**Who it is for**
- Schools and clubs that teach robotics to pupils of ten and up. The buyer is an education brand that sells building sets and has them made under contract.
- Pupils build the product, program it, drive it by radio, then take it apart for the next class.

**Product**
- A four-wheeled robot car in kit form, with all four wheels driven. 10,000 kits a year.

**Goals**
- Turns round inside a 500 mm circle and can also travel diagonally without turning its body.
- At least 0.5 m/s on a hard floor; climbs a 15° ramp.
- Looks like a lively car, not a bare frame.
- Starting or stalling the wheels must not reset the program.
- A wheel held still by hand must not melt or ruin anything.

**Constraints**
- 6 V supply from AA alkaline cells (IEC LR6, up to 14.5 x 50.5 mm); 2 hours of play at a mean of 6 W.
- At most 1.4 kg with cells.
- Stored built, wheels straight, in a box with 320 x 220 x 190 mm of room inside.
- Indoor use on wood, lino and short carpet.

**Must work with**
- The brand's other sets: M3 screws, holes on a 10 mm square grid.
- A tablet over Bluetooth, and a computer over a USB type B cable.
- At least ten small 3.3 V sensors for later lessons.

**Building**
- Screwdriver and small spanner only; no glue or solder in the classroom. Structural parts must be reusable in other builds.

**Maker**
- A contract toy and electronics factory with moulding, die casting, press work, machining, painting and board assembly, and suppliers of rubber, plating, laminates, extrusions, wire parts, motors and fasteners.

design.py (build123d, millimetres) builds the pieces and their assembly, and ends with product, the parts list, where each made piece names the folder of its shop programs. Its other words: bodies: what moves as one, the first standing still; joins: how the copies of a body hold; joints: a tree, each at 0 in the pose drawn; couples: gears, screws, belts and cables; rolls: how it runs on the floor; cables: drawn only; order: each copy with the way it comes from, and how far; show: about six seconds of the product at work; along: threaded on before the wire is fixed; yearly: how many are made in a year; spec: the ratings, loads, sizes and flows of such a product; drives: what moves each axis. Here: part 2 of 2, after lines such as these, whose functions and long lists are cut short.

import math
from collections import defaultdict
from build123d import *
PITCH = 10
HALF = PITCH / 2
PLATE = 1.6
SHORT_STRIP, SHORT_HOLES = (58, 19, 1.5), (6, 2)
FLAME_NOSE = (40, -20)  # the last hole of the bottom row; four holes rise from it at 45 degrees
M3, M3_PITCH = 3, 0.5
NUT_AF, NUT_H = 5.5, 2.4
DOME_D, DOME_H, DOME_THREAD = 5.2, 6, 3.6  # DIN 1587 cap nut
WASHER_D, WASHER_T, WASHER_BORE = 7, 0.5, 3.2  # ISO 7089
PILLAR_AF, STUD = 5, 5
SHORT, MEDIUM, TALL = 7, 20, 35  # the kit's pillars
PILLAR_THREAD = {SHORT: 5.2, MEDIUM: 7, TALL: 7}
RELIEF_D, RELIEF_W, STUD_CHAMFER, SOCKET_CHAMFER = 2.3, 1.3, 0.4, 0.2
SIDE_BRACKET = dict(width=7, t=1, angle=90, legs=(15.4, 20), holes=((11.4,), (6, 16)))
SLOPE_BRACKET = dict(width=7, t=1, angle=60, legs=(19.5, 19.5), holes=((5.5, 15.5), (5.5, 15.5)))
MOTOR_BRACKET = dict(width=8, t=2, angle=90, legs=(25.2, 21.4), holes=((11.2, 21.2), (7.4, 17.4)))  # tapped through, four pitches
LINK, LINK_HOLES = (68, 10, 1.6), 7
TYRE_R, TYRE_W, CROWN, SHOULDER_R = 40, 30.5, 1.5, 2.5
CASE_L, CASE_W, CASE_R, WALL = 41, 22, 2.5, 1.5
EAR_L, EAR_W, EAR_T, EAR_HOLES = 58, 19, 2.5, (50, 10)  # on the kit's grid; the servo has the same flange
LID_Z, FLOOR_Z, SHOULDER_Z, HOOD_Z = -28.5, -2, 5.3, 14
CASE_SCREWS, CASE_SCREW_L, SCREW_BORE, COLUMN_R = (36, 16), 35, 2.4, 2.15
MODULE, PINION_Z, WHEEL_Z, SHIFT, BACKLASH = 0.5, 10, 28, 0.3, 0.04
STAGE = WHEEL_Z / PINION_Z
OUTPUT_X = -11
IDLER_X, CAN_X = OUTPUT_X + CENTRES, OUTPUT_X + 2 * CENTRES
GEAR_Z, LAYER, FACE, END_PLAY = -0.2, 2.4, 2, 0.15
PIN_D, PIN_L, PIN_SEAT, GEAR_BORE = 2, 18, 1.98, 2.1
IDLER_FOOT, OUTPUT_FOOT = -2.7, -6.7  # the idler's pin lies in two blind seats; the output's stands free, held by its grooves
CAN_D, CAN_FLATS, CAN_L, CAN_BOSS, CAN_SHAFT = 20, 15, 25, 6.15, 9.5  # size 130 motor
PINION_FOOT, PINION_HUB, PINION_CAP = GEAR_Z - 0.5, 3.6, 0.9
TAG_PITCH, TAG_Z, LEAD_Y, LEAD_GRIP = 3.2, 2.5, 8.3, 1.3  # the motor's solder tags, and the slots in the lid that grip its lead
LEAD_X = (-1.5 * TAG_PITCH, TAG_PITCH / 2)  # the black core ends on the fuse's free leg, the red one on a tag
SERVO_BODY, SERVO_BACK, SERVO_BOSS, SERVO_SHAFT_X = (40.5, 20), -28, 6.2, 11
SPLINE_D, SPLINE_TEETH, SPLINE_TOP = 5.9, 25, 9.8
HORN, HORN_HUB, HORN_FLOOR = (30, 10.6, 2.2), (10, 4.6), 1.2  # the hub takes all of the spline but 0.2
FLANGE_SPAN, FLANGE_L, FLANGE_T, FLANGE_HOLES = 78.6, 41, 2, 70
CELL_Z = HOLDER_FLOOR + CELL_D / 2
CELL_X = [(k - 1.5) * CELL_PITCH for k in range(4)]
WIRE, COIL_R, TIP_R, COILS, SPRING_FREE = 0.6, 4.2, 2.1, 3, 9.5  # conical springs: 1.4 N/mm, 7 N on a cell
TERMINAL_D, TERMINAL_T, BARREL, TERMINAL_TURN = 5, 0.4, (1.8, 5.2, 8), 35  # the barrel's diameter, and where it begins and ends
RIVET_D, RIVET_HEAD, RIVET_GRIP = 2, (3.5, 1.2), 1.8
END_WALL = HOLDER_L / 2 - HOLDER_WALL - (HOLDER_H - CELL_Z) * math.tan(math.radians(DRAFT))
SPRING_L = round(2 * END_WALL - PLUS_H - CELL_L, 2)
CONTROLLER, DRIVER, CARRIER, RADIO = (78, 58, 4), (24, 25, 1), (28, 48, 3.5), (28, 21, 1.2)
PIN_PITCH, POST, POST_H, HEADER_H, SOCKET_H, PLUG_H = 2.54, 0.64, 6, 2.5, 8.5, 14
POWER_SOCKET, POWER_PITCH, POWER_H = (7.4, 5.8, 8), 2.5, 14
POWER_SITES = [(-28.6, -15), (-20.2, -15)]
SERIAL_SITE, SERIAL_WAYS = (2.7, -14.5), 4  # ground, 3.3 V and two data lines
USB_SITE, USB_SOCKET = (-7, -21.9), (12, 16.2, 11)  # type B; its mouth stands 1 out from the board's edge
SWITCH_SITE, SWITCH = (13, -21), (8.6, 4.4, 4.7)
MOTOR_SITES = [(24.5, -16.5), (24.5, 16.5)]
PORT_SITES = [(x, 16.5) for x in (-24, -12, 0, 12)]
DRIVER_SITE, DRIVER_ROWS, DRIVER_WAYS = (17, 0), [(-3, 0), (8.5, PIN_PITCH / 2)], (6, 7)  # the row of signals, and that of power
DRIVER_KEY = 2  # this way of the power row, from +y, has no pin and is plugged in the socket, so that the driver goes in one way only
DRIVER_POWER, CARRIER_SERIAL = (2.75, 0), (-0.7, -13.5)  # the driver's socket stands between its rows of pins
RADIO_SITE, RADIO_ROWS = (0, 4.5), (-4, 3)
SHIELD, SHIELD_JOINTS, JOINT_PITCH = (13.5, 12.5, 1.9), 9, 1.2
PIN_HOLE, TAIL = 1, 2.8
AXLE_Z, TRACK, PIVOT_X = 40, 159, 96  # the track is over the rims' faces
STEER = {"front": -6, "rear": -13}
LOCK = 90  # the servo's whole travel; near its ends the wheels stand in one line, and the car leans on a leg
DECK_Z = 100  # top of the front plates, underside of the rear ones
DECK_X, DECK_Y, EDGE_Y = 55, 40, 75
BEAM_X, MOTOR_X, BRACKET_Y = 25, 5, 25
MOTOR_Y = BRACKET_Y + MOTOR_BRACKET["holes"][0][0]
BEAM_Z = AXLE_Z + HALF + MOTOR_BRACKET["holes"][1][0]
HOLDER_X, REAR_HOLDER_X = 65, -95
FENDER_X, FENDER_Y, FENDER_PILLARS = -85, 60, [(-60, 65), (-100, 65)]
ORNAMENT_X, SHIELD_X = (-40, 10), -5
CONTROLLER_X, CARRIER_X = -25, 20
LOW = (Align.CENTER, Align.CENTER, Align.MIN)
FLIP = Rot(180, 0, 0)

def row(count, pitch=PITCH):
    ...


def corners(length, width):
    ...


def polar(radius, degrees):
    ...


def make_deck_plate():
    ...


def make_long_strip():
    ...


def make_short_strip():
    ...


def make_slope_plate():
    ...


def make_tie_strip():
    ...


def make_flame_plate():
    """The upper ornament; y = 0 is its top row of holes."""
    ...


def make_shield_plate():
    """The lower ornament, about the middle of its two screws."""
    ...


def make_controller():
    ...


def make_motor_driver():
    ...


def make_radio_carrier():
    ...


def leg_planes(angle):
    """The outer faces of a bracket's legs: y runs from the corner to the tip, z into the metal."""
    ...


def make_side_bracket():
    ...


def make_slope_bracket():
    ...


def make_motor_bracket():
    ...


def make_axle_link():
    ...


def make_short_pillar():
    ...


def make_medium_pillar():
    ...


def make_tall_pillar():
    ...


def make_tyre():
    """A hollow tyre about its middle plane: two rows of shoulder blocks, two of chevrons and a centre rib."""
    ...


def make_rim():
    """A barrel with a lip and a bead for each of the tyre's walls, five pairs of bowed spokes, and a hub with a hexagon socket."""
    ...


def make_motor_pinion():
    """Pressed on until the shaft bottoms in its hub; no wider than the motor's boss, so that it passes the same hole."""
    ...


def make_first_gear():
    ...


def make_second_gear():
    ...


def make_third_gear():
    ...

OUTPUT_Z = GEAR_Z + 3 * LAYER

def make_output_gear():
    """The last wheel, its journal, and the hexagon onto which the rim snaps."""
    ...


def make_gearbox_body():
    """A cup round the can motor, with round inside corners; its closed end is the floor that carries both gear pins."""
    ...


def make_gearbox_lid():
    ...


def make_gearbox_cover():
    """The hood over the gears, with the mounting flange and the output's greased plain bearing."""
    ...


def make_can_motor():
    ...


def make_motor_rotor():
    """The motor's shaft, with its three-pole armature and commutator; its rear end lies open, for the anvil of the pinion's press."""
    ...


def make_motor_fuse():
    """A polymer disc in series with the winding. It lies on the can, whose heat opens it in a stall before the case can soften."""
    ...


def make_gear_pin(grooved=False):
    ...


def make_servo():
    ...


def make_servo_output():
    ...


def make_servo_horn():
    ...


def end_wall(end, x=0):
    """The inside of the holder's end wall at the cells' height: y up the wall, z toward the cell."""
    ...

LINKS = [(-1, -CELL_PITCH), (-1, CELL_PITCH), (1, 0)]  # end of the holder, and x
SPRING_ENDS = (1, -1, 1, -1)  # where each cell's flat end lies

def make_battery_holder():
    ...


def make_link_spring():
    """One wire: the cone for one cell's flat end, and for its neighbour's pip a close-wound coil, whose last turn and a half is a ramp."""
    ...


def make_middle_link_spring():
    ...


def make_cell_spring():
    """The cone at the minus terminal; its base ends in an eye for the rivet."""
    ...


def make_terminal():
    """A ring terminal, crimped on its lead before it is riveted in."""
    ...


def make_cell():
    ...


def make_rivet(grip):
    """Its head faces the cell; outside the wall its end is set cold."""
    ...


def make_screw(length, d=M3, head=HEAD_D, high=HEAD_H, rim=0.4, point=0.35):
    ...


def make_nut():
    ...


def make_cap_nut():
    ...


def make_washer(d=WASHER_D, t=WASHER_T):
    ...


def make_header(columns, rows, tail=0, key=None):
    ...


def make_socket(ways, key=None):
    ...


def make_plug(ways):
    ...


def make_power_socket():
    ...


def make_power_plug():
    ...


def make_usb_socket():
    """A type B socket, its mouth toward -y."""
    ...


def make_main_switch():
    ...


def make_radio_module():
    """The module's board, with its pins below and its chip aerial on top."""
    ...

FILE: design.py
def make_radio_shield():
    """The radio's can, with a row of solder joints along three of its sides."""
    long, wide, high = SHIELD
    with BuildPart() as can:
        with BuildSketch():
            RectangleRounded(long, wide, 1)
        extrude(amount=high)
        fillet(can.edges().group_by(Axis.Z)[-1], 0.4)
        for turn, side in ((0, long / 2), (90, wide / 2), (270, wide / 2)):
            with BuildSketch([Plane.XZ.rotated((0, 0, turn)).offset(along) for along in row(SHIELD_JOINTS, JOINT_PITCH)]):
                Polygon((side - 0.5, 0), (side + 1.6, 0), (side + 1.6, 0.2), (side + 0.5, 0.8), (side - 0.5, 0.8), align=None)
            extrude(amount=JOINT_PITCH / 4, both=True)
    return can.part


def make_radio_regulator():
    """A SOT-23 body on five legs."""
    with BuildPart() as chip:
        Box(1.6, 2.9, 1.1, align=LOW)
        with Locations([(1, y) for y in row(3, 0.95)] + [(-1, y) for y in row(2, 1.9)]):
            Box(0.8, 0.4, 0.5, align=LOW)
    return chip.part


def make_radio_capacitor():
    with BuildPart() as chip:
        Box(3.5, 2.8, 1.9, align=LOW)
    return chip.part


# ================================================================ places of the copies, and the order of assembly
PLACES, BODIES, JOINS, ORDER = defaultdict(list), defaultdict(list), [], []
JOINTS, COUPLES, DRIVES, ROLLING = [], [], [], []
UP, DOWN = (0, 0, 1), (0, 0, -1)
SIDES = {"right": -1, "left": 1}


def point(at, *where):
    return [round(v, 3) for v in (at * Pos(*where)).position]


def way(at, direction=UP):
    return [round(v, 5) for v in (at * Pos(*direction)).position - at.position]


def put(steps, piece, places, comes=UP, travel=20, body="chassis", on=(), join="solder"):
    """One step: copies of a piece come in along their own direction, each joined to its mate in on."""
    names = []
    for at in places:
        PLACES[piece].append(at)
        names.append(f"{piece}-{len(PLACES[piece])}")
    BODIES[body] += names
    JOINS.extend([name, mate, join] for name, mate in zip(names, on))
    steps.append({"put": list(names), "from": way(places[0], comes), "travel": travel})
    return names


def with_last(steps, piece, at, body):
    """A further part of the bought unit that the last step put."""
    names = put([], piece, [at], body=body)
    steps[-1]["put"] += names
    return names[0]


def bolt(steps, heads, grip, body="chassis"):
    """Screws under whose heads the work is so thick, and their nuts."""
    put(steps, "Screw M3x6" if grip + NUT_H <= 6 else "Screw M3x8", heads, travel=10, body=body)
    put(steps, "Nut", [at * Pos(0, 0, -grip) * FLIP for at in heads], travel=6, body=body)


def aside(steps, name, inner, direction, travel):
    steps += [{"group": name, "steps": inner}, {"put": ["@" + name], "from": list(direction), "travel": travel}]


def stand(steps, piece, length, feet, under, on_top):
    """Pillars screwed on from below through work so thick; the result is the places of their nuts."""
    put(steps, piece, feet)
    put(steps, "Screw M3x6" if under + M3 <= 6 else "Screw M3x8", [at * Pos(0, 0, -under) * FLIP for at in feet], travel=10)
    return [at * Pos(0, 0, length + on_top) for at in feet]


# ---- deck
UNDER, REAR_TOP = DECK_Z - PLATE, DECK_Z + PLATE
SERVO_X = PIVOT_X - SERVO_SHAFT_X
SERVO_Z = UNDER - TALL
put(ORDER, "Deck plate", [Pos(DECK_X, -DECK_Y, UNDER)])
put(ORDER, "Long strip", [Pos(DECK_X, 0, DECK_Z)])
put(ORDER, "Deck plate", [Pos(DECK_X, DECK_Y, UNDER)], DOWN)
bolt(ORDER, [Pos(DECK_X + x, y, REAR_TOP) for x, y in corners(7 * PITCH, PITCH)], 2 * PLATE)
put(ORDER, "Deck plate", [Pos(-DECK_X, s * DECK_Y, DECK_Z) for s in SIDES.values()])
bolt(ORDER, [Pos(0, s * (DECK_Y - HALF), REAR_TOP) for s in SIDES.values()], 2 * PLATE)
put(ORDER, "Short strip", [Pos(-SERVO_X, 0, UNDER)], DOWN)

# ---- servos, each on four tall pillars
ENDS = {"front": Location(), "rear": Rot(0, 0, 180)}
SERVOS = {}
for end, turned in ENDS.items():
    tops = [turned * Pos(SERVO_X + x, y, UNDER) for x, y in corners(*EAR_HOLES)]
    bare = tops[2:] if end == "front" else []  # the front seam strip stops short of the nose
    if bare:
        put(ORDER, "Screw M3x6", [at * Pos(0, 0, PLATE) for at in bare], travel=10)
    put(ORDER, "Screw M3x8", [at * Pos(0, 0, 2 * PLATE) for at in tops[:4 - len(bare)]], travel=10)
    put(ORDER, "Tall pillar", [at * FLIP for at in tops])
    seat = turned * Pos(SERVO_X, 0, SERVO_Z) * FLIP
    case, = put(ORDER, "Servo", [seat], travel=40)
    SERVOS[end] = case, with_last(ORDER, "Servo output", seat * Pos(SERVO_SHAFT_X, 0, 0) * Rot(0, 0, -STEER[end]), f"{end} axle")
    put(ORDER, "Nut", [seat * Pos(x, y, EAR_T) for x, y in corners(*EAR_HOLES)], travel=8)


# ---- battery holders
def fit_holder(at, number):
    """A holder with its contacts, built aside with no solder; the result is its terminals, the places of its cells, and its name."""
    steps = []
    holder, = put(steps, "Battery holder", [at])
    for end, x in LINKS:
        put(steps, "Link spring" if x else "Middle link spring", [at * end_wall(end, x)], (0, 1, 0), on=[holder], join="snap")
    poles = [at * end_wall(1, x) * Rot(0, 0, math.copysign(TERMINAL_TURN, x)) for x in (CELL_X[0], CELL_X[-1])]
    minus, plus = (pole * Pos(0, 0, TERMINAL_T) for pole in poles)
    put(steps, "Terminal", poles, travel=8)
    put(steps, "Cell spring", [minus], travel=8)
    put(steps, "Spring rivet", [minus * Pos(0, 0, WIRE)], travel=8)
    put(steps, "Rivet", [plus], travel=8)
    aside(ORDER, f"holder {number}", steps, UP, 30)
    return poles, [at * Pos(x, end * (END_WALL - SPRING_L), CELL_Z) * Rot(90 * end, 0, 0) for end, x in zip(SPRING_ENDS, CELL_X)], holder


HOLDERS = [Pos(HOLDER_X, -DECK_Y, DECK_Z), Pos(HOLDER_X, DECK_Y, DECK_Z) * Rot(0, 0, 180), Pos(REAR_HOLDER_X, 0, REAR_TOP + SHORT) * Rot(0, 0, -90)]
PACKS = []
for number, (at, side) in enumerate(zip(HOLDERS, SIDES.values()), 1):
    PACKS.append(fit_holder(at, number))
    bolt(ORDER, [at * Pos(s * FLANGE_HOLES / 2, s * side * HALF, -PLATE) * FLIP for s in SIDES.values()], PLATE + FLANGE_T)
nuts = stand(ORDER, "Short pillar", SHORT, [HOLDERS[2] * Pos(x, y, -SHORT) for x, y in corners(FLANGE_HOLES, 3 * PITCH)], PLATE, FLANGE_T)
PACKS.append(fit_holder(HOLDERS[2], 3))
put(ORDER, "Nut", nuts, travel=20)

# ---- controller, motor driver and radio
BOARD_Z = REAR_TOP + SHORT
BOARD, BOARD_TOP = Pos(CONTROLLER_X, 0, BOARD_Z), Pos(CONTROLLER_X, 0, BOARD_Z + PLATE)
feet = [BOARD * Pos(x, y, -SHORT) for x, y in corners(7 * PITCH, 5 * PITCH)]
nuts = stand(ORDER, "Short pillar", SHORT, feet[:2], PLATE, PLATE)
put(ORDER, "Spacer", [at * Pos(0, 0, -PLATE) for at in feet[2:]])
put(ORDER, "Washer", [at * Pos(0, 0, -2 * PLATE) * FLIP for at in feet[2:]])  # keeps the screw off the thread's end
nuts += stand(ORDER, "Short pillar", SHORT, feet[2:], 2 * PLATE + WASHER_T, PLATE)
steps = []
controller = put(steps, "Controller", [BOARD]) * 4
POWER = [BOARD_TOP * Pos(*site) for site in POWER_SITES]
MOTOR_HEADERS = [BOARD_TOP * Pos(*site) for site in MOTOR_SITES]
PORTS = [BOARD_TOP * Pos(*site) for site in PORT_SITES]
SERIAL = [BOARD_TOP * Pos(*SERIAL_SITE)]
power_sockets = put(steps, "Power socket", POWER[:1], on=controller) + put(steps, "Red power socket", POWER[1:], on=controller)
motor_headers = put(steps, "Motor header", MOTOR_HEADERS, on=controller)
port_headers = put(steps, "Port header", PORTS, on=controller)
serial_headers = put(steps, "Serial header", SERIAL, on=controller)
put(steps, "USB socket", [BOARD_TOP * Pos(*USB_SITE)], on=controller)
put(steps, "Main switch", [BOARD_TOP * Pos(*SWITCH_SITE)], on=controller)
driver_rows = [BOARD_TOP * Pos(*DRIVER_SITE) * Pos(*middle) for middle in DRIVER_ROWS]
driver_sockets = put(steps, "Driver socket", driver_rows[:1], on=controller) + put(steps, "Keyed driver socket", driver_rows[1:], on=controller)
posts = [BOARD_TOP * Pos(3.5 * PITCH, y, 0) for y in row(2, 2 * PITCH)]
put(steps, "Screw M3x8", [at * Pos(0, 0, -PLATE) * FLIP for at in posts], travel=10)
put(steps, "Nut", posts, travel=8)
put(steps, "Short pillar", [at * Pos(0, 0, NUT_H) for at in posts])
aside(ORDER, "controller", steps, UP, 30)
put(ORDER, "Nut", nuts, travel=8)

steps, STACK = [], SOCKET_H + HEADER_H
driver = put(steps, "Motor driver", [BOARD_TOP * Pos(*DRIVER_SITE, STACK)]) * 2
hanging = [at * Pos(0, 0, STACK) * Rot(0, 180, 0) for at in driver_rows]
pins = put(steps, "Driver header", hanging[:1], on=driver) + put(steps, "Keyed driver header", hanging[1:], on=driver)
JOINS += [[a, b, "press"] for a, b in zip(pins, driver_sockets)]  # held by the sockets' spring contacts
POWER.append(BOARD_TOP * Pos(*DRIVER_SITE, STACK + PLATE) * Pos(*DRIVER_POWER) * Rot(0, 0, 90))
power_sockets += put(steps, "Red power socket", POWER[2:], on=driver)
aside(ORDER, "driver", steps, UP, 20)

steps, CARRIER_TOP = [], Pos(CARRIER_X, 0, BOARD_Z + 2 * PLATE + NUT_H + SHORT)
carrier = put(steps, "Radio carrier", [CARRIER_TOP * Pos(0, 0, -PLATE)]) * 2
SERIAL.append(CARRIER_TOP * Pos(*CARRIER_SERIAL) * Rot(0, 0, 90))
serial_headers += put(steps, "Serial header", SERIAL[1:], on=carrier)
radio_sockets = put(steps, "Radio socket", [CARRIER_TOP * Pos(*RADIO_SITE) * Pos(x, 0, 0) for x in RADIO_ROWS], on=carrier)
aside(ORDER, "carrier", steps, UP, 30)
put(ORDER, "Nut", [at * Pos(0, 0, NUT_H + SHORT + PLATE) for at in posts], travel=15)
module = CARRIER_TOP * Pos(*RADIO_SITE, STACK)
radio, = put(ORDER, "Radio module", [module])
JOINS += [[radio, socket, "press"] for socket in radio_sockets]  # held by the sockets' spring contacts
with_last(ORDER, "Radio shield", module * Pos(-0.5, 1.5, RADIO[2]), "chassis")
with_last(ORDER, "Radio regulator", module * Pos(10.5, -6, RADIO[2]) * Rot(0, 0, -90), "chassis")
with_last(ORDER, "Radio capacitor", module * Pos(10.5, 8.5, RADIO[2]), "chassis")
with_last(ORDER, "Radio capacitor", module * Pos(11.5, 0, RADIO[2]) * Rot(0, 0, 90), "chassis")

# ---- legs and side ornaments
for side, s in SIDES.items():
    top, t = Pos(0, s * EDGE_Y, UNDER) * FLIP, SIDE_BRACKET["t"]
    put(ORDER, "Screw M3x8", [Pos(0, s * EDGE_Y, REAR_TOP)], travel=10)
    for piece, long in (("Tall pillar", TALL), ("Tall pillar", TALL), ("Spacer", PLATE), ("Cap nut", DOME_H)):
        put(ORDER, piece, [top], travel=8)  # the leg ends in a smooth dome, 20.8 above the floor, to clear a ramp's crest
        top *= Pos(0, 0, long)
    steps, (inboard,), holes = [], *SIDE_BRACKET["holes"]
    face = Pos(0, s * (EDGE_Y + inboard), UNDER) * Rot(90, 0, 0)  # x along the car, y up
    outward = Location() if s < 0 else FLIP
    upright = lambda x, y, out: face * Pos(x, y, -s * out)
    put(steps, "Flame plate", [upright(0, -holes[0], PLATE * (s > 0))])
    put(steps, "Shield plate", [upright(SHIELD_X, FLAME_NOSE[1] - holes[0], -PLATE * (s < 0))], (0, 0, s))
    bolt(steps, [upright(SHIELD_X + x, FLAME_NOSE[1] - holes[0], PLATE) * outward for x in row(2)], 2 * PLATE)
    put(steps, "Side bracket", [Pos(x, s * (EDGE_Y + inboard), UNDER) * Rot(0, 0, 90 + 90 * s) * FLIP for x in ORNAMENT_X], (0, -1, 0))
    bolt(steps, [upright(x, -y, PLATE) * outward for x in ORNAMENT_X for y in holes], PLATE + t)
    put(ORDER, "Spacer", [Pos(ORNAMENT_X[0], s * EDGE_Y, UNDER)], DOWN)
    aside(ORDER, f"{side} ornament", steps, (0, s, 0), 30)
    bolt(ORDER, [Pos(ORNAMENT_X[0], s * EDGE_Y, REAR_TOP)], 2 * PLATE + t)
    bolt(ORDER, [Pos(ORNAMENT_X[1], s * EDGE_Y, DECK_Z)], PLATE + t)

# ---- fenders over the rear wheels
FENDER_Z = REAR_TOP + MEDIUM
for side, s in SIDES.items():
    nuts = stand(ORDER, "Medium pillar", MEDIUM, [Pos(x, s * y, REAR_TOP) for x, y in FENDER_PILLARS], PLATE, PLATE)
    steps, middle = [], Pos(FENDER_X, s * FENDER_Y, FENDER_Z)
    last, t, holes = row(SHORT_HOLES[0])[-1], SLOPE_BRACKET["t"], SLOPE_BRACKET["holes"][0]
    put(steps, "Tie strip", [middle * Pos(-last, 0, -PLATE) * Rot(0, 0, 90)])
    put(steps, "Short strip", [middle * Pos(0, y, 0) for y in row(2, 2 * PITCH)])
    bolt(steps, [middle * Pos(-last, y, PLATE) for y in row(4)], 2 * PLATE)
    corner = middle * Pos(last + holes[0], 0, 0) * Rot(0, 0, 90) * FLIP
    brackets = [corner * Pos(x, 0, 0) for x in row(2, 3 * PITCH)]
    put(steps, "Slope bracket", brackets)
    top, slope = (plane.location for plane in leg_planes(SLOPE_BRACKET["angle"]))
    bolt(steps, [at * top * Pos(0, y, -PLATE) * FLIP for at in brackets for y in holes], PLATE + t)
    put(steps, "Slope plate", [corner * slope * Pos(0, holes[0] + HALF, 0) * FLIP])
    bolt(steps, [at * slope * Pos(0, y, -PLATE) * FLIP for at in brackets for y in holes], PLATE + t)
    aside(ORDER, f"{side} fender", steps, UP, 30)
    put(ORDER, "Nut", nuts, travel=8)


# ---- gearmotors, axles and wheels
def fit_gearmotor(axle_steps, at, name, axle, teeth_on, brackets):
    """A gearmotor with its brackets, built aside; its output stands so many teeth on. The result is the output's place and name."""
    steps, motor, wheel = [], [], f"{name} wheel"
    body, = put(steps, "Gearbox body", [at], body=axle)
    # The idler's pin is only a light press, which moulding may lose; what holds it is that body and cover shut it in
    idler, = put(steps, "Gear pin", [at * Pos(IDLER_X, 0, IDLER_FOOT)], body=axle, on=[body], join="press")
    put(steps, "Output pin", [at * Pos(OUTPUT_X, 0, OUTPUT_FOOT)], body=axle, on=[body], join="press")
    front = at * Pos(CAN_X, 0, FLOOR_Z - WALL)
    can, = put(motor, "Can motor", [front], body=axle)
    rotor = with_last(motor, "Motor rotor", front, f"{name} rotor")
    put(motor, "Motor fuse", [front], (-0.6, 0.8, 0), body=axle, on=[can])
    train = [("Motor pinion", CAN_X, PINION_FOOT, "rotor"), ("First gear", IDLER_X, GEAR_Z, "first gear"),
             ("Second gear", OUTPUT_X, GEAR_Z + LAYER, "second gear"), ("Third gear", IDLER_X, GEAR_Z + 2 * LAYER, "third gear"), ("Output gear", OUTPUT_X, OUTPUT_Z, "wheel")]
    gears = []
    for piece, x, z, link in train:
        place = at * Pos(x, 0, z) * Rot(0, 0, teeth_on * 360 / WHEEL_Z * (link == "wheel"))
        gears += put(motor if link == "rotor" else steps, piece, [place], body=f"{name} {link}")
        if link == "rotor":  # the motor goes in with its pinion on
            aside(steps, f"{name} motor", motor, way(at, DOWN), 45)
        JOINTS.append({"name": f"{name} {link}", "type": "hinge", "on": axle, "moves": f"{name} {link}", "at": point(place, 0, 0, 1), "axis": AXLE_WAY[axle]})
    JOINS.append([gears[0], rotor, "press"])
    COUPLES.extend({"follows": f"{name} {train[k][3]}", "drive": f"{name} {train[k + 1][3]}", "ratio": -STAGE, "between": gears[k:k + 2]} for k in (3, 2, 1, 0))
    # With 6 V at the motor and 90% a stage; when both on a pack stall it sags, and each gives about 0.13 N m, enough to slip its tyre
    DRIVES.append({"joint": wheel, "by": [can, rotor], "rated": 0.05, "peak": 0.16, "speed": 1120, "brake": False})
    put(steps, "Gearbox cover", [at], travel=45, body=axle, on=[idler], join="press")
    put(steps, "Gearbox lid", [at * Pos(0, 0, LID_Z)], DOWN, body=axle)
    put(steps, "Gearbox screw", [at * Pos(x, y, LID_Z - WALL) * FLIP for x, y in corners(*CASE_SCREWS)], travel=40, body=axle)
    for bracket_at in brackets:  # each comes in from its end of the case, and two screws square it
        outward = math.copysign(1, (at.inverse() * bracket_at).position.X)
        put(steps, "Motor bracket", [bracket_at], tuple(way(bracket_at.inverse() * at, (outward, 0, 0))), body=axle)
    put(steps, "Screw M3x6", [at * Pos(x, y, EAR_T) for x, y in corners(*EAR_HOLES)], travel=10, body=axle)
    aside(axle_steps, f"{name} gearmotor", steps, DOWN, 40)
    return place, gears[-1]


AXLES, AXLE_WAY, GEARMOTORS = {}, {}, {}
OUTPUT_TEETH = {"front right": 20, "front left": 0, "rear right": 17, "rear left": 0}
for end, turned in ENDS.items():
    axle, steps, outputs = f"{end} axle", [], []
    AXLES[end] = frame = turned * Pos(PIVOT_X, 0, 0) * Rot(0, 0, STEER[end])
    ahead = 1 if end == "front" else -1
    AXLE_WAY[axle] = way(frame, (0, ahead, 0))
    JOINTS.append({"name": f"{end} steering", "type": "hinge", "on": "chassis", "moves": axle, "at": point(frame, 0, 0, SERVO_Z - SERVO_BOSS), "axis": list(UP),
                   "range": [-LOCK - STEER[end], LOCK - STEER[end]]})
    DRIVES.append({"joint": f"{end} steering", "by": list(SERVOS[end]), "rated": 0.2, "peak": 0.6, "speed": 330, "brake": False})
    level = frame * Pos(0, 0, BEAM_Z)
    put(steps, "Axle link", [level * Pos(0, 0, -LINK[2])], body=axle)
    put(steps, "Servo horn", [level], body=axle)
    bolt(steps, [level * Pos(x, 0, HORN[2]) for x in row(2, 2 * PITCH)], HORN[2] + LINK[2], axle)
    put(steps, "Long strip", [level * Pos(x, 0, 0) * Rot(0, 0, 90) for x in row(2, 2 * BEAM_X)], body=axle)
    bolt(steps, [level * Pos(x + dx, 0, PLATE) for x in row(2, 2 * BEAM_X) for dx in row(2)], PLATE + LINK[2], axle)
    for side, s in SIDES.items():
        name, s = f"{end} {side}", s * ahead
        ears = [MOTOR_X + x for x in row(2, EAR_HOLES[0])]
        brackets = [level * Pos(x, s * MOTOR_Y, 0) * Rot(0, 0, 90 + 90 * s) * FLIP for x in ears]
        GEARMOTORS[name] = frame * Pos(MOTOR_X, s * MOTOR_Y, AXLE_Z) * Rot(-90 * s, 0, 0)
        outputs.append((name, s, *fit_gearmotor(steps, GEARMOTORS[name], name, axle, OUTPUT_TEETH[name], brackets)))
        put(steps, "Screw M3x6", [level * Pos(x, s * BRACKET_Y, PLATE) for x in ears], travel=10, body=axle)
    aside(ORDER, axle, steps, DOWN, 30)
    put(ORDER, "Horn screw", [level * Pos(0, 0, -LINK[2]) * FLIP], travel=25, body=axle)
    for name, s, place, output in outputs:
        steps, face = [], place * Pos(0, 0, TRACK / 2 - MOTOR_Y - OUTPUT_Z)
        rim, = put(steps, "Rim", [face], body=f"{name} wheel", on=[output], join="snap")
        tyre, = put(steps, "Tyre", [face * Pos(0, 0, -TYRE_W / 2) * (FLIP if s < 0 else Location())], (0, 0, -s), 35, f"{name} wheel", [rim], "press")
        aside(ORDER, f"{name} wheel", steps, way(face), 30)
        ROLLING.append([f"{name} wheel", tyre])

MOTOR_PLUGS = [at * Pos(x, 0, HEADER_H) for at in MOTOR_HEADERS for x in row(2, PIN_PITCH)]
SERVO_PLUGS = [PORTS[2] * Pos(x, 0, HEADER_H) for x in row(4, PIN_PITCH)[2:]]
SERIAL_PLUGS = [at * Pos(0, 0, HEADER_H) for at in SERIAL]
for k in range(2):
    put(ORDER, "Motor plug", MOTOR_PLUGS[k::2], on=motor_headers, join="press")
    put(ORDER, "Signal plug", [SERVO_PLUGS[k]], on=[port_headers[2]], join="press")
put(ORDER, "Radio plug", SERIAL_PLUGS, on=serial_headers, join="press")
put(ORDER, "Power plug", POWER, on=power_sockets, join="press")
for _, cells, holder in PACKS:
    put(ORDER, "Cell", cells, (0, 1, 0), on=[holder] * 4, join="snap")  # the flat end goes under its hooks first, then the shoulder is pressed past its wedges

# ================================================================ leads
CABLES = []
PAIR, TRIPLE = (1.5, ("#151515", "#d8262e")), (1.2, ("#151515", "#d8262e", "#e8c520"))  # AWG 24 and AWG 26
QUAD = TRIPLE[0], (*TRIPLE[1], "#2f9e44")


def spot(at, where, heading=None, body="chassis"):
    return body, Vector(point(at, *where)), heading and Vector(way(at, heading))


def over_deck(*places):
    return [spot(Location(), where) for where in places]


def lead(kind, starts, route, ends):
    """A ribbon of cores: each has its own first and last spots, and they share the route between."""
    d, colours = kind
    cores, side = [list(start) for start in starts], starts[-1][-1][1] - starts[0][-1][1]
    line = [starts[0][-1][1] + side / 2, *(here for _, here, _ in route), (ends[0][0][1] + ends[-1][0][1]) / 2]
    tangent = lambda a, b, c: ((b - a) / (b - a).length ** 2 + (c - b) / (c - b).length ** 2).normalized()
    frames = []
    for k in range(len(route)):
        heading = tangent(*line[k:k + 3])
        side = (side - heading * side.dot(heading)).normalized()
        frames.append((heading, side, heading.cross(side)))
    apart = ends[-1][0][1] - ends[0][0][1]
    twist = math.degrees(math.atan2(apart.dot(frames[-1][2]), apart.dot(side)))
    for k, ((body, here, _), (heading, side, normal)) in enumerate(zip(route, frames)):
        for core, across in zip(cores, row(len(cores), d)):
            u, v = polar(across, twist * k / (len(route) - 1))
            core.append((body, here + side * u + normal * v, heading))
    for core, end, colour in zip(cores, ends, colours):
        core += end
        headings = [heading or tangent(*(s[1] for s in core[k - 1:k + 2])) for k, (_, _, heading) in enumerate(core)]
        CABLES.append({"d": d, "finish": f"{colour} plastic",
                       "through": [[body, [round(v, 2) for v in here], [round(v, 3) for v in heading.normalized()]] for (body, here, _), heading in zip(core, headings)]})


def from_plug(at, ways, pitch=PIN_PITCH):
    return [[spot(at, (0, y, z), UP) for z in (PLUG_H - 2, PLUG_H + 0.5)] for y in row(ways, pitch)]


def into_plug(at, ways):
    return [[(body, here, -heading) for body, here, heading in core[::-1]] for core in from_plug(at, ways)]


def motor_lead(plug, name, *route):
    """Over the deck's end, in a loop that lets the axle swing, between the gearboxes and through the lid to the tags."""
    end, side = name.split()
    axle, case, s = f"{end} axle", GEARMOTORS[name], SIDES[side] * (1 if end == "front" else -1)
    loop = [spot(AXLES[end], where, body=axle) for where in MOTOR_LOOPS[s]]
    lid, tags = LID_Z - WALL, FLOOR_Z - WALL - CAN_L + TAG_Z
    ends = [[spot(case, (CAN_X + 13, math.copysign(0.8, x), lid - 4.8), (-1, 0, 0), axle), spot(case, (CAN_X + x + 3.4, LEAD_Y - 3.4, lid - 4.8), (-1, 1, 0), axle),
             spot(case, (CAN_X + x, LEAD_Y, lid), UP, axle), spot(case, (CAN_X + x, LEAD_Y, tags - 0.2), UP, axle)] for x in LEAD_X]
    lead(PAIR, from_plug(plug, 2), over_deck(*route) + loop, ends)


def servo_lead(plug, end, *route):
    grommet = ENDS[end] * Pos(SERVO_X + SERVO_BODY[0] / 2 + 1, 0, SERVO_Z - SERVO_BACK - 4)
    ends = [[spot(grommet, (x, y, 0), (-1, 0, 0)) for x in (6, 0)] for y in row(3, TRIPLE[0])]
    lead(TRIPLE, from_plug(plug, 3), over_deck(*route), ends)


def pack_lead(plug, pack, route, black, red):
    """The pair parts over the holder, and each core comes down into its terminal's barrel."""
    mouth = (0, BARREL[2], BARREL[0] / 2)
    ends = [over_deck(*own) + [spot(pole, mouth, (0, -1, 0))] for pole, own in zip(pack[0], (black, red))]
    lead(PAIR, from_plug(plug * Rot(0, 0, -90), 2, POWER_PITCH), over_deck(*route), ends)


MOTOR_LOOPS = {-1: [(40, -12, 58), (44, -11, 44), (41.5, -9, 33), (33.5, -5, 34)], 1: [(41, 18, 58), (43, 21, 48), (40, 17, 40), (35, 7, 40)]}
motor_lead(MOTOR_PLUGS[0], "rear right", (-5, -18, 138), (-14, -22, 149), (-27, -27, 151), (-43, -33, 145), (-60, -35, 135), (-81, -36, 125),
           (-102, -36, 119), (-120, -34, 111), (-131, -24, 88))
motor_lead(MOTOR_PLUGS[1], "front right", (4, -17, 135), (11, -19, 138), (22, -19, 138), (40, -19, 135), (57, -20, 131), (74, -23, 126), (92, -27, 120),
           (111, -29, 110), (125, -24, 87))
motor_lead(MOTOR_PLUGS[2], "rear left", (-5, 18, 134), (-14, 21, 137), (-34, 22, 134), (-53, 19, 132), (-82, 13, 130), (-108, 10, 129), (-122, 9, 128),
           (-130, 10, 118), (-133, 15, 90))
motor_lead(MOTOR_PLUGS[3], "front left", (4, 17.5, 134), (11, 19, 136), (20, 19, 135), (30, 18, 131), (38, 11, 124), (45, 2, 119), (58, -3, 117),
           (71, -1, 115), (89, 3, 113), (106, 6, 109), (117, 11, 102), (123, 15, 88), (130, 16, 72))
servo_lead(SERVO_PLUGS[0], "rear", (-26, 16.5, 133), (-33, 16.5, 136), (-45, 17, 135), (-58, 18, 135), (-83, 19, 136), (-111, 14, 136), (-134, 7, 131),
           (-142, 1, 120), (-139, -1, 105), (-126, 0, 91))

servo_lead(SERVO_PLUGS[1], "front", (-19.5, 17.5, 134), (-13, 23, 136), (-4, 31, 125), (13, 30, 114), (27, 17, 111), (38, 5, 112), (52, 1, 118),
           (71, -1, 120), (93, 4, 117), (107, 11, 112), (118, 15, 103), (122, 11, 93), (119, 3, 88))
lead(QUAD, from_plug(SERIAL_PLUGS[0], SERIAL_WAYS),
     over_deck((-20, -13, 138), (-20, -9, 148), (-26, -4, 154), (-29, 3, 156), (-24, 9, 153), (-14, 12, 148), (-2, 17, 142), (6, 25, 136), (15, 28, 139),
               (15, 18, 148), (15, 3, 158), (18, -8, 159), (18, -13, 150)), into_plug(SERIAL_PLUGS[1], SERIAL_WAYS))
pack_lead(POWER[0], PACKS[2], [(-50, -13, 132), (-43, -8, 139), (-39, -5, 148), (-36, 3, 154), (-37, 10, 148), (-44, 8, 137), (-52, 2, 131)],
          [(-62, 6, 130), (-67.5, 17, 129)], [(-60, -7, 129), (-67.5, -17, 129)])
pack_lead(POWER[1], PACKS[0], [(-41, -15, 134), (-31, -8, 143), (-17, 3, 145), (-5, 15, 143), (2, 26, 136), (7, 38, 131), (15, 45, 124), (28, 38, 122),
                               (36, 22, 125), (39, 7, 125)], [(41, -3, 124), (42.5, -10, 121.5)], [(45, -4, 121), (58, -8, 118), (72, -9, 119), (82, -12.5, 120)])
pack_lead(POWER[2], PACKS[1], [(-2, 0, 144), (9, 1, 147), (24, 2, 145), (37, 4, 137)],
          [(52, 5, 128), (68, 9, 124), (81, 12.5, 120)], [(50, 9.5, 126), (49.5, 12.3, 120)])

if __name__ == "__main__":
    def copies(name, piece):
        return [at * piece for at in PLACES[name]]

    assembly = Compound(children=[
        *copies("Deck plate", make_deck_plate()),  # Deck plate
        *copies("Long strip", make_long_strip()),  # Long strip
        *copies("Short strip", make_short_strip()),  # Short strip
        *copies("Slope plate", make_slope_plate()),  # Slope plate
        *copies("Tie strip", make_tie_strip()),  # Tie strip
        *copies("Flame plate", make_flame_plate()),  # Flame plate
        *copies("Shield plate", make_shield_plate()),  # Shield plate
        *copies("Side bracket", make_side_bracket()),  # Side bracket
        *copies("Slope bracket", make_slope_bracket()),  # Slope bracket
        *copies("Motor bracket", make_motor_bracket()),  # Motor bracket
        *copies("Axle link", make_axle_link()),  # Axle link
        *copies("Short pillar", make_short_pillar()),  # Short pillar
        *copies("Medium pillar", make_medium_pillar()),  # Medium pillar
        *copies("Tall pillar", make_tall_pillar()),  # Tall pillar
        *copies("Rim", make_rim()),  # Rim
        *copies("Tyre", make_tyre()),  # Tyre
        *copies("Gearbox body", make_gearbox_body()),  # Gearbox body
        *copies("Gearbox cover", make_gearbox_cover()),  # Gearbox cover
        *copies("Gearbox lid", make_gearbox_lid()),  # Gearbox lid
        *copies("Motor pinion", make_motor_pinion()),  # Motor pinion
        *copies("First gear", make_first_gear()),  # First gear
        *copies("Second gear", make_second_gear()),  # Second gear
        *copies("Third gear", make_third_gear()),  # Third gear
        *copies("Output gear", make_output_gear()),  # Output gear
        *copies("Gear pin", make_gear_pin()),  # Gear pin
        *copies("Output pin", make_gear_pin(grooved=True)),  # Output pin
        *copies("Can motor", make_can_motor()),  # Can motor
        *copies("Motor rotor", make_motor_rotor()),  # Motor rotor
        *copies("Motor fuse", make_motor_fuse()),  # Motor fuse
        *copies("Gearbox screw", make_screw(CASE_SCREW_L, 2.2, 4.2, 1.8, 0.9, 1.7)),  # Gearbox screw
        *copies("Servo", make_servo()),  # Servo
        *copies("Servo output", make_servo_output()),  # Servo output
        *copies("Servo horn", make_servo_horn()),  # Servo horn
        *copies("Battery holder", make_battery_holder()),  # Battery holder
        *copies("Link spring", make_link_spring()),  # Link spring
        *copies("Middle link spring", make_middle_link_spring()),  # Middle link spring
        *copies("Terminal", make_terminal()),  # Terminal
        *copies("Rivet", make_rivet(RIVET_GRIP)),  # Rivet
        *copies("Spring rivet", make_rivet(RIVET_GRIP + WIRE)),  # Spring rivet
        *copies("Cell spring", make_cell_spring()),  # Cell spring
        *copies("Cell", make_cell()),  # Cell
        *copies("Controller", make_controller()),  # Controller
        *copies("Motor driver", make_motor_driver()),  # Motor driver
        *copies("Radio carrier", make_radio_carrier()),  # Radio carrier
        *copies("Radio module", make_radio_module()),  # Radio module
        *copies("Radio shield", make_radio_shield()),  # Radio shield
        *copies("Radio regulator", make_radio_regulator()),  # Radio regulator
        *copies("Radio capacitor", make_radio_capacitor()),  # Radio capacitor
        *copies("Radio socket", make_socket(4)),  # Radio socket
        *copies("Driver socket", make_socket(DRIVER_WAYS[0])),  # Driver socket
        *copies("Driver header", make_header(1, DRIVER_WAYS[0], TAIL)),  # Driver header
        *copies("Keyed driver socket", make_socket(DRIVER_WAYS[1], DRIVER_KEY)),  # Keyed driver socket
        *copies("Keyed driver header", make_header(1, DRIVER_WAYS[1], TAIL, DRIVER_KEY)),  # Keyed driver header
        *copies("Port header", make_header(4, 3)),  # Port header
        *copies("Motor header", make_header(2, 2)),  # Motor header
        *copies("Serial header", make_header(1, SERIAL_WAYS)),  # Serial header
        *copies("USB socket", make_usb_socket()),  # USB socket
        *copies("Main switch", make_main_switch()),  # Main switch
        *copies("Power socket", make_power_socket()),  # Power socket
        *copies("Red power socket", make_power_socket()),  # Red power socket
        *copies("Power plug", make_power_plug()),  # Power plug
        *copies("Motor plug", make_plug(2)),  # Motor plug
        *copies("Signal plug", make_plug(3)),  # Signal plug
        *copies("Radio plug", make_plug(SERIAL_WAYS)),  # Radio plug
        *copies("Screw M3x6", make_screw(6)),  # Screw M3x6
        *copies("Screw M3x8", make_screw(8)),  # Screw M3x8
        *copies("Horn screw", make_screw(8)),  # Horn screw
        *copies("Nut", make_nut()),  # Nut
        *copies("Cap nut", make_cap_nut()),  # Cap nut
        *copies("Spacer", make_washer(6, PLATE)),  # Spacer
        *copies("Washer", make_washer()),  # Washer
    ])


def made(name, material, finish, **more):
    return {name: {"folder": name.lower().replace(" ", "_"), "material": material, "finish": finish, **more}}


def bought(name, what, material, finish, grams, **more):
    return {name: {"bought": what, "material": material, "finish": finish, "grams": grams, **more}}


def m3(male, start, end, at=Location()):
    return {"male": male, "d": M3, "pitch": M3_PITCH, "from": point(at, 0, 0, start), "to": point(at, 0, 0, end)}


def bought_pillar(name, length, grams):
    return bought(name, f"hexagon spacer M3 x {length}, male-female, {PILLAR_AF} across flats, nickel-plated", "brass", BRIGHT, grams,
                  threads=[m3(False, 0, PILLAR_THREAD[length]), m3(True, length + RELIEF_W, length + STUD)])


def bought_spring(name, kind, grams):
    what = f"AA battery contact spring, conical, {kind}, wire {WIRE}, free length {SPRING_FREE}, 7 N at {SPRING_L:.1f}, nickel-plated"
    return bought(name, what, "spring steel", BRIGHT, grams, flexible=True)


BLACK, WHITE, BRIGHT = "#161616 plastic", "#f2f0e6 plastic", "nickel"
CAN_MOTOR = "brushed DC motor size 130, 6 V, 11500 rpm, stall 4 mN m at 0.9 A, with knurled shaft and suppression capacitor"
SERVO = "kit servo 6 V 0.6 N m 0.8 A, flange holes 50 x 10, metal gears, ball bearing, with potentiometer"
BLUETOOTH = "Bluetooth serial radio module 3.3 V 40 mA with chip aerial"
TAPPED = [m3(False, 0, MOTOR_BRACKET["t"], plane.location * Pos(0, y, 0)) for plane, along in zip(leg_planes(90), MOTOR_BRACKET["holes"]) for y in along]

product = {
    "name": "Kit four-wheel-drive, four-wheel-steer robot car",
    "yearly": 10000,
    "pieces": {
        **made("Deck plate", "FR4", BLACK),
        **made("Long strip", "FR4", BLACK),
        **made("Short strip", "FR4", BLACK),
        **made("Slope plate", "FR4", BLACK),
        **made("Tie strip", "FR4", BLACK),
        **made("Flame plate", "FR4", WHITE),
        **made("Shield plate", "FR4", "#e0505c plastic"),
        **made("Side bracket", "steel DC01", BRIGHT),
        **made("Slope bracket", "steel DC01", BRIGHT),
        **made("Motor bracket", "steel DC01", BRIGHT, threads=TAPPED),
        **made("Axle link", "structural steel S355", BRIGHT),
        **made("Rim", "ABS", "chrome"),
        **made("Tyre", "rubber NR", "black rubber"),
        **made("Gearbox body", "ABS", BLACK),
        **made("Gearbox cover", "ABS", BLACK),
        **made("Gearbox lid", "ABS", BLACK),
        **made("Motor pinion", "acetal (POM)", WHITE),
        **made("First gear", "PA6", WHITE),
        **made("Second gear", "acetal (POM)", WHITE),
        **made("Third gear", "PA6", WHITE),
        **made("Output gear", "acetal (POM)", BLACK),
        **made("Servo horn", "PA6-GF30", BLACK),
        **made("Battery holder", "PP", BLACK),
        **made("Controller", "FR4", BLACK),
        **made("Motor driver", "FR4", BLACK),
        **made("Radio carrier", "FR4", "#1c5a96 plastic"),
        "Gear pin": {"bought": f"ISO2338 {PIN_D}x{PIN_L}"},
        "Gearbox screw": {"bought": f"TAPPING 2.2x{CASE_SCREW_L}"},
        "Rivet": {"bought": f"RIVET {RIVET_D}x{RIVET_GRIP}", "finish": BRIGHT},
        "Spring rivet": {"bought": f"RIVET {RIVET_D}x{RIVET_GRIP + WIRE:g}", "finish": BRIGHT},
        "Cap nut": {"bought": "DIN1587 M3", "finish": BRIGHT},
        "Nut": {"bought": "ISO4032 M3", "finish": BRIGHT},
        "Washer": {"bought": "ISO7089 M3", "finish": BRIGHT},
        **bought_pillar("Short pillar", SHORT, 1.2),
        **bought_pillar("Medium pillar", MEDIUM, 3.5),
        **bought_pillar("Tall pillar", TALL, 6.3),
        **bought_spring("Link spring", "double, right hand", 0.3),
        **bought_spring("Middle link spring", "double, left hand", 0.3),
        **bought_spring("Cell spring", "single with eye", 0.2),
        **bought("Terminal", "crimp ring terminal M2, uninsulated, 0.25 mm2, 4 A", "brass", "brass", 0.1),
        **bought("Motor fuse", "radial resettable PTC fuse, holds 0.5 A at 20 C, trips at 0.55 A at 70 C", "epoxy", "#d9a520 plastic", 0.3),
        **bought("Output pin", f"grooved pin ISO 8741 {PIN_D}x{PIN_L}, half-length reverse taper", "steel", "steel", 0.5),
        **bought("Cell", "AA alkaline cell LR6 1.5 V 2.5 Ah", "steel", "#1263d6 paint", 23),
        **bought("Can motor", CAN_MOTOR, "steel", "zinc steel", 12),
        **bought("Motor rotor", CAN_MOTOR, "steel", "steel", 5),
        **bought("Servo", SERVO, "ABS", BLACK, 50),
        **bought("Servo output", SERVO, "brass", "brass", 3, threads=[m3(False, SPLINE_TOP, SPLINE_TOP - 6)]),
        **bought("Radio module", BLUETOOTH, "FR4", "#24507e plastic", 2.5),
        **bought("Radio shield", BLUETOOTH, "steel", BRIGHT, 0.6),
        **bought("Radio regulator", BLUETOOTH, "epoxy", BLACK, 0.02),
        **bought("Radio capacitor", BLUETOOTH, "epoxy", "#e8b45a plastic", 0.1),
        **bought("Radio socket", "pin socket 1 x 4, 2.54 mm", "PBT", BLACK, 0.3),
        **bought("Driver socket", "pin socket 1 x 6, 2.54 mm, 3 A", "PBT", BLACK, 0.5),
        **bought("Driver header", "pin header 1 x 6, 2.54 mm, 3 A", "brass", BRIGHT, 0.4),
        **bought("Keyed driver socket", f"pin socket 1 x 7, 2.54 mm, 3 A, polarising plug in way {DRIVER_KEY}", "PBT", BLACK, 0.6),
        **bought("Keyed driver header", f"pin header 1 x 7, 2.54 mm, 3 A, pin {DRIVER_KEY} left out", "brass", BRIGHT, 0.4),
        **bought("Port header", "pin header 3 x 4, 2.54 mm, 3 A", "brass", "#4a4638 plastic", 0.8),
        **bought("Motor header", "pin header 2 x 2, 2.54 mm, 3 A", "brass", BLACK, 0.3),
        **bought("Serial header", "pin header 1 x 4, 2.54 mm", "brass", BLACK, 0.3),
        **bought("USB socket", "USB 2.0 type B board socket, right angle", "steel", BRIGHT, 3.5),
        **bought("Main switch", "slide switch for boards, single pole, upright lever, 0.3 A", "PBT", BLACK, 0.5),
        **bought("Power socket", "keyed 2-way board connector, 2.5 mm, 3 A", "PA6", WHITE, 0.3),
        **bought("Red power socket", "keyed 2-way board connector, red, 2.5 mm, 3 A", "PA6", "#e0666a plastic", 0.3),
        **bought("Power plug", "keyed 2-way crimp plug, 2.5 mm, 3 A", "PA6", WHITE, 0.3),
        **bought("Motor plug", "2-way crimp plug, 2.54 mm, 3 A", "PA6", BLACK, 0.3),
        **bought("Signal plug", "3-way crimp plug, 2.54 mm, 3 A", "PA6", BLACK, 0.4),
        **bought("Radio plug", "4-way crimp plug, 2.54 mm, 3 A", "PA6", BLACK, 0.5),
        **bought("Screw M3x6", "truss head screw M3x6, cross recess, JIS B 1111", "steel", BRIGHT, 0.6, threads=[m3(True, 0, -6)]),
        **bought("Screw M3x8", "truss head screw M3x8, cross recess, JIS B 1111", "steel", BRIGHT, 0.7, threads=[m3(True, 0, -8)]),
        **bought("Horn screw", "truss head screw M3x8, cross recess, JIS B 1111, with thread lock patch", "steel", BRIGHT, 0.7, threads=[m3(True, 0, -8)]),
        **bought("Spacer", "nylon spacer washer 3.2 x 6 x 1.6", "PA6", BLACK, 0.04),
    },
    "bodies": dict(BODIES),
    "joins": JOINS,
    "joints": JOINTS,
    "couples": COUPLES,
    "drives": DRIVES,
    "rolls": {"along": [1, 0, 0], "wheels": ROLLING},
    # Supply rails; each pack is 4 x AA, 6 V, about 0.8 ohm
    #   VBAT: the rear holder, white socket, through a 1.5 A resettable fuse and a MOSFET; the servos (0.9 A at rated torque, 1.3 A stalled) and the regulator
    #   VMOT: two rails, one a side: the right holder, red socket on the controller, for the right wheels; the left holder, red socket on the motor driver, for the left.
    #         Each has a 2 A fuse and a MOSFET, which conducts both ways, so that braking goes back to the cells (0.8 A at rated torque, 1.5 A stalled);
    #         if a pack is out, a suppressor holds its rail under 9 V; the driver's power row brings its MOSFET the main switch's signal
    #   3V3:  from VBAT by the controller's regulator, 75 mA, for the processor, the USB bridge, the twelve sensor ports and the radio
    # Drivers, and the leads that reach them
    #   each wheel's motor (0.9 A at stall, with a resettable fuse on its can) has a 1.5 A bridge of its own, so that an axle's wheels roll against each other as it steers
    #   right wheels: the controller's dual bridge, red and black pairs from the right motor header; left wheels: the motor driver's, from the left header
    #   steering servos (0.8 A each, with their own potentiometers): VBAT and a pulse on ports 11 and 12; three-core leads
    #   radio: serial port, four-core lead: ground, 3V3 and two data lines, whose series resistors keep a plug turned round from doing harm;
    #          it sends through a diode, so it neither blocks USB nor feeds the controller
    #   The main switch cuts VBAT and both VMOT rails, and so every drive and the radio; there are no brakes, encoders or fans
    "cables": CABLES,
    "order": ORDER,
    "show": [
        {"move": {"front steering": -STEER["front"], "rear steering": -STEER["rear"]}, "seconds": 0.6},
        {"move": {"roll": 250}, "seconds": 1.5},
        {"move": {"front steering": LOCK / 2 - STEER["front"], "rear steering": -LOCK / 2 - STEER["rear"]}, "seconds": 0.8},
        {"move": {"front steering": -LOCK / 2 - STEER["front"], "rear steering": LOCK / 2 - STEER["rear"]}, "seconds": 1.2},
        {"move": {"front steering": -STEER["front"], "rear steering": -STEER["rear"]}, "seconds": 0.6},
        {"move": {"roll": 0}, "seconds": 1.5},
    ],
    "spec": {"grams": 1200, "volts": 6, "watts": 6, "run_hours": 2},
}
